**Frame kit for a small six-rotor FPV aircraft**

**Who it is for**
- Hobby shops and small aircraft builders, who add their own motors and electronics. Pilots fly it by live video and crash it often.
- 2,000 kits a year. It is a cheap product.

**What it must carry**
- Six motors, class 1704 to 2206, with 127 mm (five-inch) propellers. Bases: two M2 screws 12 or 14 mm apart, three M2 on a 22 mm circle, or M3 at 16 × 19 mm. Shaft ends need a 6 mm opening.
- Six speed controllers, 10 to 15 A, plus radio gear and aerials.
- A 36 mm flight controller: four M3 screws on a 30.5 mm square.
- A live-video camera, 28 × 28 × 11 mm. Its lens axis is 13 mm above the foot, and the lens projects 16 mm.
- A 40 g recording camera, shielded from motor vibration.
- Battery packs up to 105 × 34 × 24 mm and 180 g, on two 20 mm straps.

**Size and mass**
- 310 mm across the middle pair of motors; at least 3 mm between propeller discs.
- Assembled bare frame within 300 × 370 × 50 mm.
- Ships in a mailer 270 × 200 × 30 mm inside.
- Kit under 250 g, for a 650 g aircraft.

**Flying**
- The live camera sees at least 100° across, in plan, without propellers in view.
- With the largest pack, the aircraft balances within 5 mm of the middle motors' line.
- At 7 N thrust per motor, no motor axis tilts more than 2°.
- The structure must not shadow the aerials.

**Crashes and care**
- Survives a 10 g landing on two motor positions, and a 1 m drop.
- Damage at one motor is repaired with common hand tools. One kind of spare fits all six positions, and the rest stays assembled.
- Used outdoors in dry weather.

# The design

**What the frame has to bear**

Full throttle puts 7 N upward on each motor position. The hard landing is worse. A 650 g aircraft at 10 g, coming down on two tips, gives 0.65 × 9.8 × 10 / 2 = 32 N on each. The 180 g pack pulls with 0.18 × 9.8 × 10 = 17.6 N in the same landing. These loads, the 2° tilt limit and the mailer shape the frame.

**Where the six motors go**

A regular hexagon is the obvious start. With 310 mm across the middle pair, it leaves 28 mm between propeller discs. But the front discs then reach in beside the nose, and a lens at the nose sees only about 56° between them.

I spend that spare gap on the view. The front motors move outward to 118.6 mm from the centre line and 126 mm ahead of the middle pair. The rear ones sit 112.2 mm behind it and 88.3 mm out. The lens now has 113° clear in plan. The closest motors, middle and rear, are 130.6 mm apart, so 127 mm propellers have 3.6 mm between them as drawn. Six-inch propellers do not fit in one plane.

**Separate arms in a clamped stack**

Cutting the arms and body as one sheet saves screws. But that piece would be about 268 × 335 mm, too big for the mailer, and one broken arm would scrap it all.

So six separate arms are clamped between a bottom plate and a middle plate, by two M3 screws each, 30 mm apart. An upper deck stands 16 mm above on six standoffs, which share the inner arm screws. The motor patterns have a left and a right hand, but an arm turned over serves the other side. One kind of arm therefore fits all six places.

**Glass laminate, routed**

Carbon plate is stiffer, but it conducts and would shadow the aerials; it also costs more. Moulded nylon needs several tools, which 2,000 kits a year pay back slowly. FR4 glass laminate does not conduct, is strong in bending, and is cut from sheet without tooling.

All five kinds of plate are drilled and routed from FR4 without copper, coloured by a mask on both faces. Laser cutting would char it. Routing asks for rounded inside corners, and the smallest here is 1.3 mm. The body plates and shelf are 1.6 mm thick.

**The arm: 4 mm, because of tilt**

The shank is 14 mm wide, with three 5.5 mm slots for ties and leads. The weakest section is at the first slot, 69 mm from the motor axis, where 8.5 mm of width remains. In the landing it sees 32 × 69 / (8.5 × 4² / 6) = 97 MPa, about a quarter of FR4's bending strength. The plates' 1.6 mm sheet would see about 600 MPa there and break.

Sheet of 3.2 mm would survive, so tilt decides. Take the slotted width all along and 20 GPa for the laminate. At 7 N the overhang then turns 7 × 78² / (2 × 20,000 × 45) = 0.024 rad, or 1.35°. Bending between the two screws adds about 0.35°, making 1.7°. At 3.2 mm this nearly doubles and misses the limit. The price is a 4 mm sheet bought to order.

The head is 28 mm wide and carries the motor patterns round a 6 mm bore. The M3 base's two pairs cross squarely, so one angle places all four holes. With the 16 mm pair turned 37° from the arm's line, one of the 19 mm holes would break into one on the 22 mm circle. At 48° all four fit, with webs of 0.8 mm to that circle's holes and 1.3 mm to the head's edge. These thin webs must be tested for strength.

**Lower plates and battery**

Both lower plates have an 8 mm radius lobe round each outer screw, and a lattice that saves mass and passes leads. The landing pries at the inner screw with 32 × 78 / 30 = 83 N. Tightened to 1 N m, an M3 screw clamps with about 1 / (0.2 × 0.003) = 1,700 N.

The bottom plate runs back into a battery tray. Its outer strap slots start 18 mm from the centre line, just outside the pack's 17 mm half-width. Two simple places for the pack fail:

- **Underneath**, centred 62 mm aft. This gives the best balance, but the aircraft would park on its pack, about 10° nose-down, and a crash could crush the lithium pack against the ground and set it alight.
- **On top, behind a full middle plate**, centred 100 mm aft. This protects the pack, but moves the balance by 180 / 650 × 38 = 10.5 mm.

So the pack lies on top, and the middle plate and deck are cut away round it, 36 mm wide and forward to 20 mm behind the middle motors' line. The largest pack reaches in between the rear arms and is centred 73 mm aft, which moves the balance by only 180 / 650 × 11 = 3.0 mm. The price is a weaker middle plate behind the rear arms' inner screws, where the bottom plate alone now joins left to right. A nose crash can also push the pack's end against the two cut edges, so these need a guard, which isn't in the model yet, and the drop test must be flown with a pack's weight and shape in place.

In the landing, the part of the pack behind the front ends of the tray's slots pulls with 12.3 N, on average 37 mm out. That puts 12.3 × 37 / (38 × 1.6² / 6) = 28 MPa into the tray between its slots. The tray's end may also bend down to the ground, 4.8 mm below.

**Holding the live camera**

The camera is taller than the space under the deck. It stands on the bottom plate and rises through matching windows in the middle plate and deck. A bracket would add a piece. Instead, a foam pad behind the case in each window is squeezed from 3 to 2 mm. Each presses with about 24 × 1.6 mm × 0.1 MPa = 4 N and holds the case against the windows' front edges. The camera looks straight ahead and cannot be tilted.

**Keeping vibration out of the recording camera**

Screwing this camera to the deck would pass on every motor's vibration. It rides on a small shelf held only by three hollow silicone balls, whose flanges button through 6.5 mm holes in deck and shelf. Three supports share the load without rocking: with the camera centred on its strap slots, the front ball takes 40% and each rear one 30%.

The shelf may pitch 2.5° and roll 5°. Together these lower it about 2.2 mm over the live camera's rear corner, where 3.2 mm is free. In a hard landing the balls also squash by 1 mm or more, so the shelf can strike the camera. It must sit higher or on stiffer balls, and contact there is to be tested. Three places are tight. The live camera's lens holder, 14 mm across, clears the middle plate by 0.4 mm, its focusing ring clears the front ball's flange by 0.6 mm, and the rear balls sit less than 0.2 mm from two deck screw heads. Any sway makes those balls rub, so they must move clear. The upper flanges also stand 1.5 mm above the shelf and leave 35 mm of flat between them, so a longer camera needs a pad.

**Bought parts and wiring**

Screws, locknuts, aluminium standoffs, silicone balls and foam pads are catalogue parts. The M3 × 14 screws reach 6.8 mm into the standoffs from below, and the M3 × 8 screws 6.4 mm from above. Both carry a thread lock patch.

Speed controllers are tied to the arms. Their leads run inward through the lattice, and up through a 37.5 × 41.5 mm window in the middle plate to the flight controller on the deck. Four holes at the deck's tail, two on each side of the pack, take aerials.

**Assembly and repair**

1. Lay the arms on the bottom plate and cover them with the middle plate.
2. Drop in the outer screws and start their locknuts; the stack is now captive.
3. Add the inner screws and standoffs one by one, then tighten all twelve screws.
4. Press in the padded camera, lower the deck with its balls over it, and screw the deck down.
5. Button on the shelf last, because its ears overhang the front deck screws.

To change an arm, cut any tie through its root slot, remove its two screws and slide it out. The deck stays on.

**Check against the brief**

- Middle motors 310 mm apart: met.
- Propeller gap 3 mm: 3.6 mm at the closest pair as drawn, but not assured as built. Play in the 3.2 mm screw holes lets each motor swing about 1.2 mm, so closer holes or a setting gauge are needed.
- Bare frame 300 × 370 × 50 mm: met, 268 × 335 × 41 mm.
- Mailer: met. The largest plate is 241 × 176 mm, and four plates, one layer of arms and the balls stack to 4 × 1.6 + 4 + 11.5 = 22 mm.
- Kit under 250 g: met, 210 to 225 g.
- Clear view 100°: met, 113°.
- Balance within 5 mm: estimated at 4 mm with the large pack on top, to be tested.
- Tilt under 2°: 1.7° worked for the arm alone, which leaves 0.3° for the plates. Their bending must be worked out, and they must be stiffened if it takes more; then to be tested.
- Landing at 10 g: met for the arms at 97 MPa and the tray at about 28 MPa. The plates round the screws are to be tested.
- Drop of 1 m: not shown. It brings 0.65 × 9.8 × 1 = 6.4 J, but two arms at 97 MPa store only about 0.25 J. Alone they would reach 97 × √(6.4 / 0.25) = 490 MPa and break. What the rest absorbs must be worked out and the arms strengthened to suit, then tested.
- Motor bases: met, the M3 base with all four screws. The thin webs between the holes are to be tested.
- Flight controller, live camera and battery fits: met, with M3 holes on a 30.5 mm square, 28.3 mm windows for the 28 mm case, a 36 mm cut for the 34 mm pack and 22 mm slots for its straps.
- Speed controllers and radio gear: places provided; fit to be tested with the buyer's units.
- Vibration at the recording camera: to be tested.
- Aerials: the plates do not conduct; range to be tested.
- Repair: met, two screws and one kind of arm.
- Dry outdoor use: met; the blackened screws rust if left wet.
- Low price: not costed.

design.py (build123d, millimetres) builds the pieces and their assembly, and ends with product, the parts list, where each made piece names the folder of its shop programs. Its other words: bodies: what moves as one, the first standing still; joins: how the copies of a body hold; joints: a tree, each at 0 in the pose drawn; springs: their two ends; order: each copy with the way it comes from, and how far; show: about six seconds of the product at work; prop: only held or worked on; flexes: a piece that bends as the hinge; part_of: the larger machine; carries: the load of its use; yearly: how many are made in a year; spec: the ratings, loads, sizes and flows of such a product; tools: tool points with their payload.

FILE: design.py
"""Mini FPV hexacopter frame kit, 310 mm: six arms clamped between two plates, a deck on standoffs and a damped camera shelf."""
from math import cos, radians, sin, sqrt

from build123d import *


# Pieces are drawn with x toward the nose and y to the left; x = 0 is the line between the middle motors.
# An outline is a list of corners: (x, y, radius).

# Sheet and screws
SHEET = "FR4"
PLATE_T = 1.6
ARM_T = 4  # thicker than board stock, so this sheet has to be bought to order
M3 = 3
M3_PITCH = 0.5
M3_HOLE = 3.2
HEAD_D, HEAD_H, KEY_AF, KEY_DEPTH = 5.5, 3, 2.5, 1.65  # ISO 4762 M3
HEX_AF = 5.5  # nuts and standoffs
NUT_H, NUT_HEX_H, NUT_COLLAR_D = 4, 2.4, 5.2  # ISO 10511 M3
ARM_SCREW_L = 12  # runs out past the locknut's insert
STANDOFF_SCREW_L, DECK_SCREW_L = 14, 8  # each reaches over two diameters into the aluminium standoff, with thread lock; all screws take 1 N m
STANDOFF_L = 16
STANDOFF_LEAD_IN = 0.3

# Arms of the left side: the inner screw's x and y, and the angle from the nose
FRONT_ARM = (69.5, 26.5, 58.5)
MIDDLE_ARM = (28.5, 51, 105.5)
REAR_ARM = (-22, 29.5, 147)
ARMS = [(x, side * y, side * angle) for side in (1, -1) for x, y, angle in (FRONT_ARM, MIDDLE_ARM, REAR_ARM)]
ARMS_OVER = [True, False, False, False, True, True]  # an arm fits either way up; left and right lie as mirror images

# Arm, measured from its inner screw
CLAMP_PITCH = 30
MOTOR_AT = 108
ARM_W = 14
ARM_HEAD = [(96.5, ARM_W / 2, 14), (107.5, 13.8, 14), (118, 14.6, 5)]
ROOT_SLOT_AT, ROOT_SLOT = 15, (18.5, 5)
ARM_SLOT_AT, ARM_SLOT_PITCH, ARM_SLOT_COUNT, ARM_SLOT = 44.5, 20, 3, (17, 5.5)
MOTOR_BORE = 6
M2_HOLE = 2.2
# Two-screw motor mounts: spacing, angle, hole. Motors of class 17 and 18 take the M2 pairs;
# a 2204 or 2206 is held by four M3 screws in the two pairs of its standard 16 x 19 base, which cross squarely.
# Their angle leaves webs of 0.8 mm to the three-screw mount's holes.
MOTOR_PAIRS = [(12, 0, M2_HOLE), (14, 90, M2_HOLE), (16, -48, M3_HOLE), (19, 42, M3_HOLE)]
MOTOR_TRIPLE_D = 22  # three-screw motor mount, M2

# Both lower plates, left half
LOBE_R, LOBE_BLEND = 8, 11
BODY_EDGE = [(-47, 44.5, 0), (21, 76, 0), (81, 52.5, 0), (127.5, 12, 24)]
BODY_WINDOWS = [
    [(-12.5, 27.5, 2), (25, 27.5, 2.5), (25, 51, 2.5), (-12.5, 32.5, 2)],
    [(-25.5, 46.5, 2), (-12.5, 38.5, 2.5), (0, 45.5, 2.5), (-6, 57.5, 2.5)],
    [(1.5, 61, 2.5), (6.5, 49, 2.5), (16.5, 53.5, 2.5), (13, 66, 2.5)],
    [(38, 63.5, 2), (42, 46, 2.5), (63, 38.5, 2.5), (70, 49.5, 2.5)],
    [(32, 39.5, 2), (33, 30, 2), (55, 21.5, 2.5), (61.5, 32, 2.5)],
    [(80, 22, 2), (107, 22, 1.5), (89.5, 37, 2.5)],
]
TAIL_WINDOW = [(-38.5, 0, 8), (-31, 10, 10), (-29, 17.5, 2), (-23.5, 17.5, 2)]
NOSE_HOLE_AT, NOSE_HOLE = (115, 15.5), 2.5
NOSE_SLOT_X, NOSE_SLOT = 117, (18, 7.5)  # across, under the lens
TIE_SLOTS_AT, TIE_SLOT = [(42, 8), (65, 8), (59, 16), (72, 16)], (8, 3.5)
CONTROLLER_X = 4.5

# The middle plate and the deck are cut away round the battery pack, from the tail forward to this x and out to this y
PACK_CUT_X, PACK_CUT_Y, PACK_CUT_R = -20, 18, 2

# Middle plate
MIDDLE_TAIL = [(PACK_CUT_X, PACK_CUT_Y, PACK_CUT_R), (-46.5, PACK_CUT_Y, 6)]  # the tail window falls inside the cut
WIRE_WINDOW_X, WIRE_WINDOW, WIRE_WINDOW_R = 6.5, (37.5, 41.5), 5

# Bottom plate
TRAY = [(-113, 25, 6), (-49.5, 29.5, 5), (-49.5, 43.5, 0)]
TRAY_BLEND = 5
TRAY_SLOTS_X, TRAY_SLOT_PITCH, TRAY_SLOT_COUNT, TRAY_SLOT = (-95, -63), 10, 5, (22, 4)
BELLY_HOLE, BELLY_CIRCLE_R = 9, 14.5

# The buyer's pack, 2200 mAh and 105 x 34 x 24, is held by two 20 mm straps through the tray's outer slots
BATTERY_X = -73  # on top of the tray, with its front end in the cut between the rear arms; the aircraft balances within about 4 mm

# Upper deck, left half
DECK_EDGE = [(PACK_CUT_X, PACK_CUT_Y, PACK_CUT_R), (-40, PACK_CUT_Y, 4), (-40, 28, 6), (-4, 46.5, 150), (30, 56.5, 16), (52, 47, 90), (73, 33, 80), (93, 27.5, 50), (114, 26.5, 17), (126.5, 7, 22)]
DECK_WINDOWS = [
    [(-17, 31, 2), (-9, 23.5, 6), (18.5, 23.5, 5), (21, 47.5, 2), (2, 41, 100)],
    [(28.5, 19.5, 1.5), (62.5, 29.5, 1.5), (49, 39, 60), (30.5, 46, 7)],
    [(27, 11.5, 1.3), (39, 3, 1.3), (55, 20, 1.3)],
    [(111.5, 5.5, 1.5), (119.5, 8, 1.5), (116, 14, 1.5), (111.5, 13.5, 1.5)],
]
DECK_CENTRE_WINDOWS = [[(44.5, 0, 1.5), (65.5, 22, 1.5)], [(25.5, 5, 1.5), (32.5, 0, 1.5)]]
CONTROLLER_PITCH = 30.5  # the standard square of 36 mm flight controllers, M3
CONTROLLER_WINDOW, CONTROLLER_PAD_R, CONTROLLER_BLEND = 34, 4, 1.5
AERIAL_HOLES_AT, AERIAL_HOLE = [(-34.5, 23), (-26.5, 23)], 5.5
DECK_SLOTS_AT, DECK_SLOT = [(89.5, 19.5), (107, 19.5)], (11.5, 3)
LEAD_HOLES_AT, LEAD_HOLE = [(85, 8)], 7
SHELF_TIE_AT, SHELF_TIE_HOLE = (74.5, 0), 4.5

# Dampers and camera shelf
REAR_DAMPER, FRONT_DAMPER = (75, 20), (119.5, 0)
DAMPER_GAP, DAMPER_BALL_D, DAMPER_FLANGE_D, DAMPER_FLANGE_T, DAMPER_BORE = 8, 11.5, 9.5, 1.5, 3.8
DAMPER_SEAT, DAMPER_WALL = 6.5, 1.2
SHELF_EAR_R, SHELF_BLEND = 6.3, 2
SHELF_EDGE = [(REAR_DAMPER[0], 16, 0), (122.5, 16, 7), (127.5, 0, 30)]
SHELF_SLOT_X, SHELF_SLOT_PITCH, SHELF_SLOT_COUNT, SHELF_SLOT = 93, 7, 3, (29, 3)
SHELF_PITCH, SHELF_ROLL = 2.5, 5  # degrees each way; either moves the rear dampers about 2 mm

# Flight camera, cube type with an M12 lens
CAMERA_X, CAMERA_W, CAMERA_DEPTH, CAMERA_EDGE_R = 102.5, 28, 11, 1.5  # it stands on the bottom plate; its lead is left off
CAMERA_SIDE_PLAY, CAMERA_WINDOW_R = 0.3, 1.5
LENS_H = 13  # over the case's foot: 1 mm under its middle, so that the lens turns clear of the front damper
LENS_HOLDER_D, LENS_HOLDER_L, LENS_D, LENS_L, LENS_RING_D, LENS_RING_L = 14, 6, 12, 16, 13, 3
GLASS_D, GLASS_RECESS, GLASS_T = 8, 1.5, 1

# Two foam pads on the camera's back, one in each window, press the case against the windows' front edges, which set its aim
PAD_W, PAD_H, PAD_T = 24, 6, 3
PAD_ROOM = 2  # behind the case, so each pad is squeezed by a third and presses with about 4 N

# Levels; the frame stands on the ends of the outer arm screws
BOTTOM_Z = ARM_SCREW_L - ARM_T - 2 * PLATE_T
ARM_Z = BOTTOM_Z + PLATE_T
MIDDLE_Z = ARM_Z + ARM_T
STANDOFF_Z = MIDDLE_Z + PLATE_T
DECK_Z = STANDOFF_Z + STANDOFF_L
DAMPER_Z = DECK_Z + PLATE_T + DAMPER_GAP / 2
SHELF_Z = DAMPER_Z + DAMPER_GAP / 2
LENS_Z = ARM_Z + LENS_H
PADS_Z = [z + PLATE_T / 2 for z in (MIDDLE_Z, DECK_Z)]

UP = (Align.CENTER, Align.CENTER, Align.MIN)
DOWN = (Align.CENTER, Align.CENTER, Align.MAX)
NEAR = 0.001
HEADING = -90  # assembled, the nose points to -y


def mirrored(points):
    """The right side's counterparts of points or corners on the left; those on the centre line have none."""
    return [(x, -y, *rest) for x, y, *rest in reversed(points) if y]


def both_sides(points):
    return [*points, *mirrored(points)]


def along_arms(distance):
    """The point on each arm's centre line at that distance from its inner screw."""
    return [(x + distance * cos(radians(angle)), y + distance * sin(radians(angle))) for x, y, angle in ARMS]


INNER_SCREWS = along_arms(0)
OUTER_SCREWS = along_arms(CLAMP_PITCH)
DAMPERS = both_sides([REAR_DAMPER, FRONT_DAMPER])


def outline(corners):
    """The face inside a list of rounded corners."""
    with BuildSketch(mode=Mode.PRIVATE) as shape:
        with BuildLine():
            FilletPolyline([(x, y) for x, y, _ in corners], radius=[r for _, _, r in corners], close=True)
        make_face()
    return shape.sketch


def window_pairs(windows):
    """Each window of the left side, and its counterpart on the right."""
    return [outline(corners) for window in windows for corners in (window, mirrored(window))]


def lobe_roots(sketch):
    """The corners at which the lobes leave a lower plate's edge, from the tail forward."""
    return sketch.vertices().filter_by(lambda v: any(abs(v.distance_to(screw) - LOBE_R) < NEAR for screw in OUTER_SCREWS)).sort_by(Axis.X)


def body_sketch(tail, tail_blend):
    """What the two lower plates share: the edge with a lobe at each arm, the lattice, and the slots."""
    with BuildSketch(mode=Mode.PRIVATE) as body:
        add(outline(both_sides(tail + BODY_EDGE)))
        with Locations(*[Location(screw, angle + 180) for screw, (_, _, angle) in zip(OUTER_SCREWS, ARMS)]):
            Circle(LOBE_R)
        roots = lobe_roots(body)
        fillet(roots[2:], LOBE_BLEND)
        fillet([body.vertices().sort_by_distance(root)[0] for root in roots[:2]], tail_blend)
        add(window_pairs(BODY_WINDOWS), mode=Mode.SUBTRACT)
        add(outline(both_sides(TAIL_WINDOW)), mode=Mode.SUBTRACT)
        with Locations(*[Location(middle, angle) for middle, (_, _, angle) in zip(along_arms(ROOT_SLOT_AT), ARMS)]):
            SlotOverall(*ROOT_SLOT, mode=Mode.SUBTRACT)
        with Locations(*both_sides(TIE_SLOTS_AT)):
            SlotOverall(*TIE_SLOT, mode=Mode.SUBTRACT)
        with Locations((NOSE_SLOT_X, 0)):
            SlotOverall(*NOSE_SLOT, rotation=90, mode=Mode.SUBTRACT)
    return body.sketch


def camera_window():
    with BuildSketch(mode=Mode.PRIVATE) as window:
        with Locations((CAMERA_X - PAD_ROOM / 2, 0)):
            RectangleRounded(CAMERA_DEPTH + PAD_ROOM, CAMERA_W + CAMERA_SIDE_PLAY, CAMERA_WINDOW_R)
    return window.sketch


def make_arm():
    with BuildPart() as arm:
        with BuildSketch():
            add(outline(both_sides([(0, ARM_W / 2, 0), *ARM_HEAD])))
            Circle(ARM_W / 2)  # round root
            with Locations((ROOT_SLOT_AT, 0)):
                SlotOverall(*ROOT_SLOT, mode=Mode.SUBTRACT)
            with Locations(*[(ARM_SLOT_AT + k * ARM_SLOT_PITCH, 0) for k in range(ARM_SLOT_COUNT)]):
                SlotOverall(*ARM_SLOT, mode=Mode.SUBTRACT)
        extrude(amount=ARM_T)
        with Locations((0, 0, ARM_T), (CLAMP_PITCH, 0, ARM_T)):
            Hole(M3_HOLE / 2)
        with Locations((MOTOR_AT, 0, ARM_T)):
            Hole(MOTOR_BORE / 2)
            for spacing, angle, hole in MOTOR_PAIRS:
                with PolarLocations(spacing / 2, 2, angle):
                    Hole(hole / 2)
            with PolarLocations(MOTOR_TRIPLE_D / 2, 3, 180):
                Hole(M2_HOLE / 2)
    return arm.part


def make_bottom_plate():
    with BuildPart() as plate:
        with BuildSketch():
            add(body_sketch(TRAY, TRAY_BLEND))  # the middle plate's tie slots and nose slot repeat here
            with Locations(*[(x, 0) for x in TRAY_SLOTS_X]), GridLocations(0, TRAY_SLOT_PITCH, 1, TRAY_SLOT_COUNT):
                SlotOverall(*TRAY_SLOT, mode=Mode.SUBTRACT)
        extrude(amount=PLATE_T)
        with Locations(Plane.XY.offset(PLATE_T)):
            with Locations(*INNER_SCREWS, *OUTER_SCREWS):
                Hole(M3_HOLE / 2)
            with Locations(*both_sides([NOSE_HOLE_AT])):
                Hole(NOSE_HOLE / 2)
            with Locations((CONTROLLER_X, 0)), PolarLocations(BELLY_CIRCLE_R, 4):
                Hole(BELLY_HOLE / 2)
    return plate.part


def make_middle_plate():
    with BuildPart() as plate:
        with BuildSketch():
            add(body_sketch(MIDDLE_TAIL, LOBE_BLEND))
            with Locations((WIRE_WINDOW_X, 0)):
                RectangleRounded(*WIRE_WINDOW, WIRE_WINDOW_R, mode=Mode.SUBTRACT)
            add(camera_window(), mode=Mode.SUBTRACT)
        extrude(amount=PLATE_T)
        with Locations(Plane.XY.offset(PLATE_T)):
            with Locations(*INNER_SCREWS, *OUTER_SCREWS):
                Hole(M3_HOLE / 2)
            with Locations(*both_sides([NOSE_HOLE_AT])):
                Hole(NOSE_HOLE / 2)
    return plate.part


def make_upper_deck():
    with BuildSketch() as bay:  # the window over the flight controller, with a pad round each of its screws
        Rectangle(CONTROLLER_WINDOW, CONTROLLER_WINDOW)
        with GridLocations(CONTROLLER_PITCH, CONTROLLER_PITCH, 2, 2):
            Circle(CONTROLLER_PAD_R, mode=Mode.SUBTRACT)
        fillet([v for v in bay.vertices() if max(abs(v.X), abs(v.Y)) > CONTROLLER_WINDOW / 2 - NEAR], CONTROLLER_BLEND)
    with BuildPart() as deck:
        with BuildSketch():
            add(outline(both_sides(DECK_EDGE)))
            add(window_pairs(DECK_WINDOWS), mode=Mode.SUBTRACT)
            add([outline(both_sides(window)) for window in DECK_CENTRE_WINDOWS], mode=Mode.SUBTRACT)
            with Locations((CONTROLLER_X, 0)):
                add(bay.sketch, mode=Mode.SUBTRACT)
            with Locations(*both_sides(DECK_SLOTS_AT)):
                SlotOverall(*DECK_SLOT, mode=Mode.SUBTRACT)
            add(camera_window(), mode=Mode.SUBTRACT)
        extrude(amount=PLATE_T)
        with Locations(Plane.XY.offset(PLATE_T)):
            with Locations(*INNER_SCREWS):
                Hole(M3_HOLE / 2)
            with Locations((CONTROLLER_X, 0)), GridLocations(CONTROLLER_PITCH, CONTROLLER_PITCH, 2, 2):
                Hole(M3_HOLE / 2)
            with Locations(*both_sides(AERIAL_HOLES_AT)):
                Hole(AERIAL_HOLE / 2)
            with Locations(*both_sides(LEAD_HOLES_AT)):
                Hole(LEAD_HOLE / 2)
            with Locations(SHELF_TIE_AT):
                Hole(SHELF_TIE_HOLE / 2)
            with Locations(*DAMPERS):
                Hole(DAMPER_SEAT / 2)
    return deck.part


def make_camera_shelf():
    with BuildPart() as shelf:
        with BuildSketch() as edge:
            add(outline(both_sides(SHELF_EDGE)))
            with Locations((REAR_DAMPER[0], 0)):
                SlotCenterToCenter(2 * REAR_DAMPER[1], 2 * SHELF_EAR_R, rotation=90)
            fillet([v for v in edge.vertices() if abs(v.X - REAR_DAMPER[0] - SHELF_EAR_R) < NEAR and abs(v.Y) < REAR_DAMPER[1] - NEAR], SHELF_BLEND)
            with Locations((SHELF_SLOT_X, 0)), GridLocations(0, SHELF_SLOT_PITCH, 1, SHELF_SLOT_COUNT):
                SlotOverall(*SHELF_SLOT, mode=Mode.SUBTRACT)
        extrude(amount=PLATE_T)
        with Locations(Plane.XY.offset(PLATE_T)), Locations(*DAMPERS):
            Hole(DAMPER_SEAT / 2)
    return shelf.part


def make_damper():
    """A hollow ball with a neck and a flange at each end, about its middle."""
    shoulder, flange = DAMPER_GAP / 2, DAMPER_GAP / 2 + PLATE_T
    end, ball_r = flange + DAMPER_FLANGE_T, DAMPER_BALL_D / 2
    shoulder_r, room_r = sqrt(ball_r**2 - shoulder**2), ball_r - DAMPER_WALL
    room_h = shoulder - DAMPER_WALL
    ceiling_r = sqrt(room_r**2 - room_h**2)
    with BuildPart() as damper:
        with BuildSketch(Plane.XZ) as section:
            with BuildLine():
                for way in (1, -1):
                    Polyline([(r, way * z) for r, z in (
                        (shoulder_r, shoulder), (DAMPER_SEAT / 2, shoulder), (DAMPER_SEAT / 2, flange), (DAMPER_FLANGE_D / 2, flange),
                        (DAMPER_FLANGE_D / 2, end), (DAMPER_BORE / 2, end), (DAMPER_BORE / 2, room_h), (ceiling_r, room_h))])
                ThreePointArc((shoulder_r, shoulder), (ball_r, 0), (shoulder_r, -shoulder))
                ThreePointArc((ceiling_r, room_h), (room_r, 0), (ceiling_r, -room_h))
            make_face()
            fillet([v for v in section.vertices() if abs(v.Y) > end - NEAR], DAMPER_FLANGE_T / 3)
        revolve(axis=Axis.Z)
    return damper.part


def make_standoff():
    with BuildPart() as standoff:
        with BuildSketch():
            RegularPolygon(HEX_AF / 2, 6, major_radius=False)
            Circle(M3 / 2, mode=Mode.SUBTRACT)  # tapped through
        extrude(amount=STANDOFF_L)
        chamfer(standoff.edges().filter_by(GeomType.CIRCLE), STANDOFF_LEAD_IN)
    return standoff.part


def make_screw(length):
    with BuildPart() as screw:
        Cylinder(HEAD_D / 2, HEAD_H, align=UP)
        chamfer(screw.edges().sort_by(Axis.Z)[-1], HEAD_H / 10)
        with Locations((0, 0, -length)):
            Cylinder(M3 / 2, length, align=UP)
        chamfer(screw.edges().sort_by(Axis.Z)[0], 0.7 * M3_PITCH)
        with BuildSketch(Plane.XY.offset(HEAD_H)):
            RegularPolygon(KEY_AF / 2, 6, major_radius=False)
        extrude(amount=-KEY_DEPTH, mode=Mode.SUBTRACT)
    return screw.part


def make_locknut():
    with BuildPart() as nut:
        with BuildSketch():
            RegularPolygon(HEX_AF / 2, 6, major_radius=False)
        extrude(amount=NUT_HEX_H)
        Cylinder(NUT_COLLAR_D / 2, NUT_H, align=UP)
        fillet(nut.edges().sort_by(Axis.Z)[-1], M3_PITCH)
        Hole(M3 / 2)
    return nut.part


def make_flight_camera():
    """The case on the middle of its foot, with the lens toward +x."""
    front = Plane(origin=(CAMERA_DEPTH / 2, 0, LENS_H), z_dir=(1, 0, 0))
    with BuildPart() as camera:
        Box(CAMERA_DEPTH, CAMERA_W, CAMERA_W, align=UP)
        fillet(camera.edges(), CAMERA_EDGE_R)
        with Locations(front):
            Cylinder(LENS_HOLDER_D / 2, LENS_HOLDER_L, align=UP)
            Cylinder(LENS_D / 2, LENS_L, align=UP)
        with Locations(front.offset(LENS_L - LENS_RING_L)):  # the focusing ring
            Cylinder(LENS_RING_D / 2, LENS_RING_L, align=UP)
        with Locations(front.offset(LENS_L)):
            Cylinder(GLASS_D / 2, GLASS_RECESS + GLASS_T, align=DOWN, mode=Mode.SUBTRACT)
            Cone(GLASS_D / 2, GLASS_D / 2 + GLASS_RECESS / 2, GLASS_RECESS, align=DOWN, mode=Mode.SUBTRACT)
    return camera.part


def make_camera_glass():
    with BuildPart() as glass:
        with BuildSketch(Plane.XY):
            with BuildLine():
                Polyline((GLASS_T + GLASS_RECESS / 2, 0), (0, 0), (0, GLASS_D / 2), (GLASS_T, GLASS_D / 2))
                TangentArc((GLASS_T + GLASS_RECESS / 2, 0), (GLASS_T, GLASS_D / 2), tangent=(0, 1))
            make_face()
        revolve(axis=Axis.X)
    return glass.part


def make_camera_pad():
    """As cut, with its sticky face on x = 0."""
    with BuildPart() as pad:
        Box(PAD_T, PAD_W, PAD_H, align=(Align.MAX, Align.CENTER, Align.CENTER))
    return pad.part


def at(x, y, z, turn=0, over=False):
    """A place on the frame; over: upside down."""
    return Rot(0, 0, HEADING) * Location((x, y, z), (0, 0, turn)) * Rot(180 * over, 0, 0)


def point(x, y, z):
    return [round(v, 3) for v in at(x, y, z).position]


if __name__ == "__main__":
    arm, damper, standoff, locknut, pad = make_arm(), make_damper(), make_standoff(), make_locknut(), make_camera_pad()
    arm_screw, standoff_screw, deck_screw = make_screw(ARM_SCREW_L), make_screw(STANDOFF_SCREW_L), make_screw(DECK_SCREW_L)
    assembly = Compound(children=[
        at(0, 0, BOTTOM_Z) * make_bottom_plate(),  # Bottom plate-1
        *[at(x, y, MIDDLE_Z if over else ARM_Z, angle, over) * arm for (x, y, angle), over in zip(ARMS, ARMS_OVER)],  # Arm
        at(0, 0, MIDDLE_Z) * make_middle_plate(),  # Middle plate-1
        *[at(x, y, BOTTOM_Z, over=True) * standoff_screw for x, y in INNER_SCREWS],  # Standoff screw
        *[at(x, y, STANDOFF_Z) * arm_screw for x, y in OUTER_SCREWS],  # Arm screw
        *[at(x, y, BOTTOM_Z, over=True) * locknut for x, y in OUTER_SCREWS],  # Locknut
        *[at(x, y, STANDOFF_Z) * standoff for x, y in INNER_SCREWS],  # Standoff
        at(CAMERA_X, 0, ARM_Z) * make_flight_camera(),  # Flight camera-1
        at(CAMERA_X + CAMERA_DEPTH / 2 + LENS_L - GLASS_RECESS - GLASS_T, 0, LENS_Z) * make_camera_glass(),  # Camera glass-1
        *[at(CAMERA_X - CAMERA_DEPTH / 2, 0, z) * pad for z in PADS_Z],  # Camera pad
        at(0, 0, DECK_Z) * make_upper_deck(),  # Upper deck-1
        *[at(x, y, DECK_Z + PLATE_T) * deck_screw for x, y in INNER_SCREWS],  # Deck screw
        *[at(x, y, DAMPER_Z) * damper for x, y in DAMPERS],  # Damper
        at(0, 0, SHELF_Z) * make_camera_shelf(),  # Camera shelf-1
    ])


def copies(name, first, last):
    return [f"{name}-{k}" for k in range(first, last + 1)]


GREEN = "#45c93f plastic"
CAMERA = f"FPV cube camera {CAMERA_W} x {CAMERA_W} with M12 lens"
ABOVE, BELOW = [0, 0, 1], [0, 0, -1]
FORWARD, BEHIND, SIDEWAYS = point(1, 0, 0), point(-1, 0, 0), point(0, 1, 0)
SHELF_PIVOT = point(*FRONT_DAMPER, DAMPER_Z)
MOTORS = [point(x, y, MIDDLE_Z) for x, y in along_arms(MOTOR_AT)]
BATTERY = point(BATTERY_X, 0, ARM_Z)
MOTOR_THRUST = 7  # newtons, a 2206 motor on four cells at full throttle, through its four M3 screws
FLYING_KG, BATTERY_KG, RECORDER_KG = 0.65, 0.18, 0.04  # the finished aircraft, its 2200 mAh pack, the camera on the shelf
GRAVITY, HARD_LANDING_G = 9.8, 10  # a hard landing comes down on two arm tips

# The kit is sold without motors, boards, battery and cables, so it has no drives; the flight camera is the buyer's.
product = {
    "name": "Mini FPV hexacopter frame kit, 310 mm",
    "yearly": 2000,
    "part_of": "hexacopter",
    "pieces": {
        "Arm": {"folder": "arm", "material": SHEET, "finish": "#1c1c1a plastic"},
        "Bottom plate": {"folder": "bottom_plate", "material": SHEET, "finish": GREEN},
        "Middle plate": {"folder": "middle_plate", "material": SHEET, "finish": GREEN},
        "Upper deck": {"folder": "upper_deck", "material": SHEET, "finish": GREEN},
        "Camera shelf": {"folder": "camera_shelf", "material": SHEET, "finish": GREEN},
        "Arm screw": {"bought": f"ISO4762 M3x{ARM_SCREW_L}", "finish": "blackened steel"},
        "Standoff screw": {"bought": f"ISO4762 M3x{STANDOFF_SCREW_L} with thread lock patch", "finish": "blackened steel"},
        "Deck screw": {"bought": f"ISO4762 M3x{DECK_SCREW_L} with thread lock patch", "finish": "blackened steel"},
        "Locknut": {"bought": "ISO10511 M3", "finish": "zinc steel"},
        "Standoff": {"bought": f"hexagon standoff M3 x {STANDOFF_L}, female-female, {HEX_AF} across flats, anodised aluminium", "material": "aluminium 6061-T6", "finish": "anodised aluminium", "grams": 0.9,
                     "threads": [{"male": False, "d": M3, "pitch": M3_PITCH, "from": [0, 0, end], "to": [0, 0, STANDOFF_L / 2]} for end in (0, STANDOFF_L)]},
        "Damper": {"bought": f"silicone vibration damping ball {DAMPER_BALL_D}, 40 Shore A", "material": "silicone", "finish": "black rubber", "grams": 0.7},
        "Camera pad": {"bought": f"self-adhesive EPDM foam pad {PAD_W} x {PAD_H} x {PAD_T}, firm, 80 kPa at 25%", "material": "foam", "finish": "black foam", "grams": 0.08},
        "Flight camera": {"bought": CAMERA, "material": "ABS", "finish": "black plastic", "grams": 15, "prop": True},
        "Camera glass": {"bought": CAMERA, "material": "glass", "finish": "#4a4234 glass", "grams": 0.2, "prop": True},
    },
    # The shelf floats on three rubber balls and gives 1 to 3 mm every way; only its roll and pitch about the front one are joints
    "bodies": {"frame": ["Bottom plate-1"], "front damper": ["Damper-2"], "shelf": ["Camera shelf-1"]},
    # All three dampers are buttoned into deck and shelf alike by their flanges; the rear two carry the shelf as springs
    "joins": [*[[damper, "Upper deck-1", "snap"] for damper in copies("Damper", 1, 3)], ["Damper-2", "Camera shelf-1", "snap"],
              *[[pad, "Flight camera-1", "glue"] for pad in copies("Camera pad", 1, 2)]],
    "joints": [
        {"name": "shelf roll", "type": "hinge", "on": "frame", "moves": "front damper", "at": SHELF_PIVOT, "axis": FORWARD, "range": [-SHELF_ROLL, SHELF_ROLL], "flexes": "Damper-2"},
        {"name": "shelf pitch", "type": "hinge", "on": "front damper", "moves": "shelf", "at": SHELF_PIVOT, "axis": SIDEWAYS, "range": [-SHELF_PITCH, SHELF_PITCH], "flexes": "Damper-2"},
    ],
    "springs": [{"copy": damper, "from": ["frame", point(x, y, DECK_Z + PLATE_T)], "to": ["shelf", point(x, y, SHELF_Z)]}
                for damper, (x, y) in zip(("Damper-1", "Damper-3"), both_sides([REAR_DAMPER]))],
    "tools": [
        {"on": "Camera shelf-1", "at": point(SHELF_SLOT_X, 0, SHELF_Z + PLATE_T), "payload_kg": RECORDER_KG},
        {"on": "Bottom plate-1", "at": BATTERY, "payload_kg": BATTERY_KG},
    ],
    "carries": [{"on": ["Camera shelf-1"], "newtons": RECORDER_KG * GRAVITY}, {"on": ["Bottom plate-1"], "newtons": BATTERY_KG * GRAVITY}],
    # The plate lies on a block, with a rest under each arm's head. The outer screws hang by their heads and make the stack captive;
    # then one hand holds each inner screw while the other runs its standoff on. Nothing is tightened until all twelve screws are in.
    "order": [
        {"put": ["Bottom plate-1"]},
        {"put": copies("Arm", 1, 6), "from": ABOVE, "travel": 20},
        {"put": ["Middle plate-1"], "from": ABOVE, "travel": 20},
        {"put": copies("Arm screw", 1, 6), "from": ABOVE, "travel": 30},
        {"put": copies("Locknut", 1, 6), "from": BELOW, "travel": 15},
        *[{"put": [copy], "from": way, "travel": 20}
          for pair in zip(copies("Standoff screw", 1, 6), copies("Standoff", 1, 6)) for copy, way in zip(pair, (BELOW, ABOVE))],
        {"group": "camera", "steps": [{"put": ["Flight camera-1", "Camera glass-1"]}, {"put": copies("Camera pad", 1, 2), "from": BEHIND, "travel": 10}]},
        {"put": ["@camera"], "from": ABOVE, "travel": 30},
        {"group": "deck", "steps": [{"put": ["Upper deck-1"]}, {"put": copies("Damper", 1, 3), "from": ABOVE, "travel": 15}]},
        {"put": ["@deck"], "from": ABOVE, "travel": 20},
        {"put": copies("Deck screw", 1, 6), "from": ABOVE, "travel": 25},
        {"put": ["Camera shelf-1"], "from": ABOVE, "travel": 15},
    ],
    "show": [{"move": {"shelf pitch": pitch * SHELF_PITCH, "shelf roll": roll * SHELF_ROLL}, "seconds": seconds}
             for pitch, roll, seconds in [(1, 0, 0.5), (-1, 0, 0.8), (1, 0, 0.8), (0, 1, 0.6), (0, -1, 0.8), (0, 1, 0.8), (-0.5, -0.5, 0.7), (0.3, 0.3, 0.6), (0, 0, 0.4)]],
    "spec": {
        "grams": 210,  # the kit, without the flight camera
        "use": "vehicle, outdoor",  # it flies
        "drop_mm": 1000,
        "mates": [["Upper deck-1", f"holes {CONTROLLER_PITCH}"], ["Arm-1", f"PCD {MOTOR_PAIRS[-2][0]}"], ["Arm-1", f"PCD {MOTOR_PAIRS[-1][0]}"], ["Arm-1", f"PCD {MOTOR_TRIPLE_D}"]],
        "loads": [
            *[{"on": arm, "newtons": MOTOR_THRUST, "way": ABOVE, "at": motor} for arm, motor in zip(copies("Arm", 1, 6), MOTORS)],
            *[{"on": arm, "newtons": FLYING_KG * GRAVITY * HARD_LANDING_G / 2, "way": ABOVE, "at": motor} for arm, motor in zip(copies("Arm", 1, 2), MOTORS)],
            {"on": "Bottom plate-1", "newtons": BATTERY_KG * GRAVITY * HARD_LANDING_G, "way": BELOW, "at": BATTERY},
        ],
    },
}
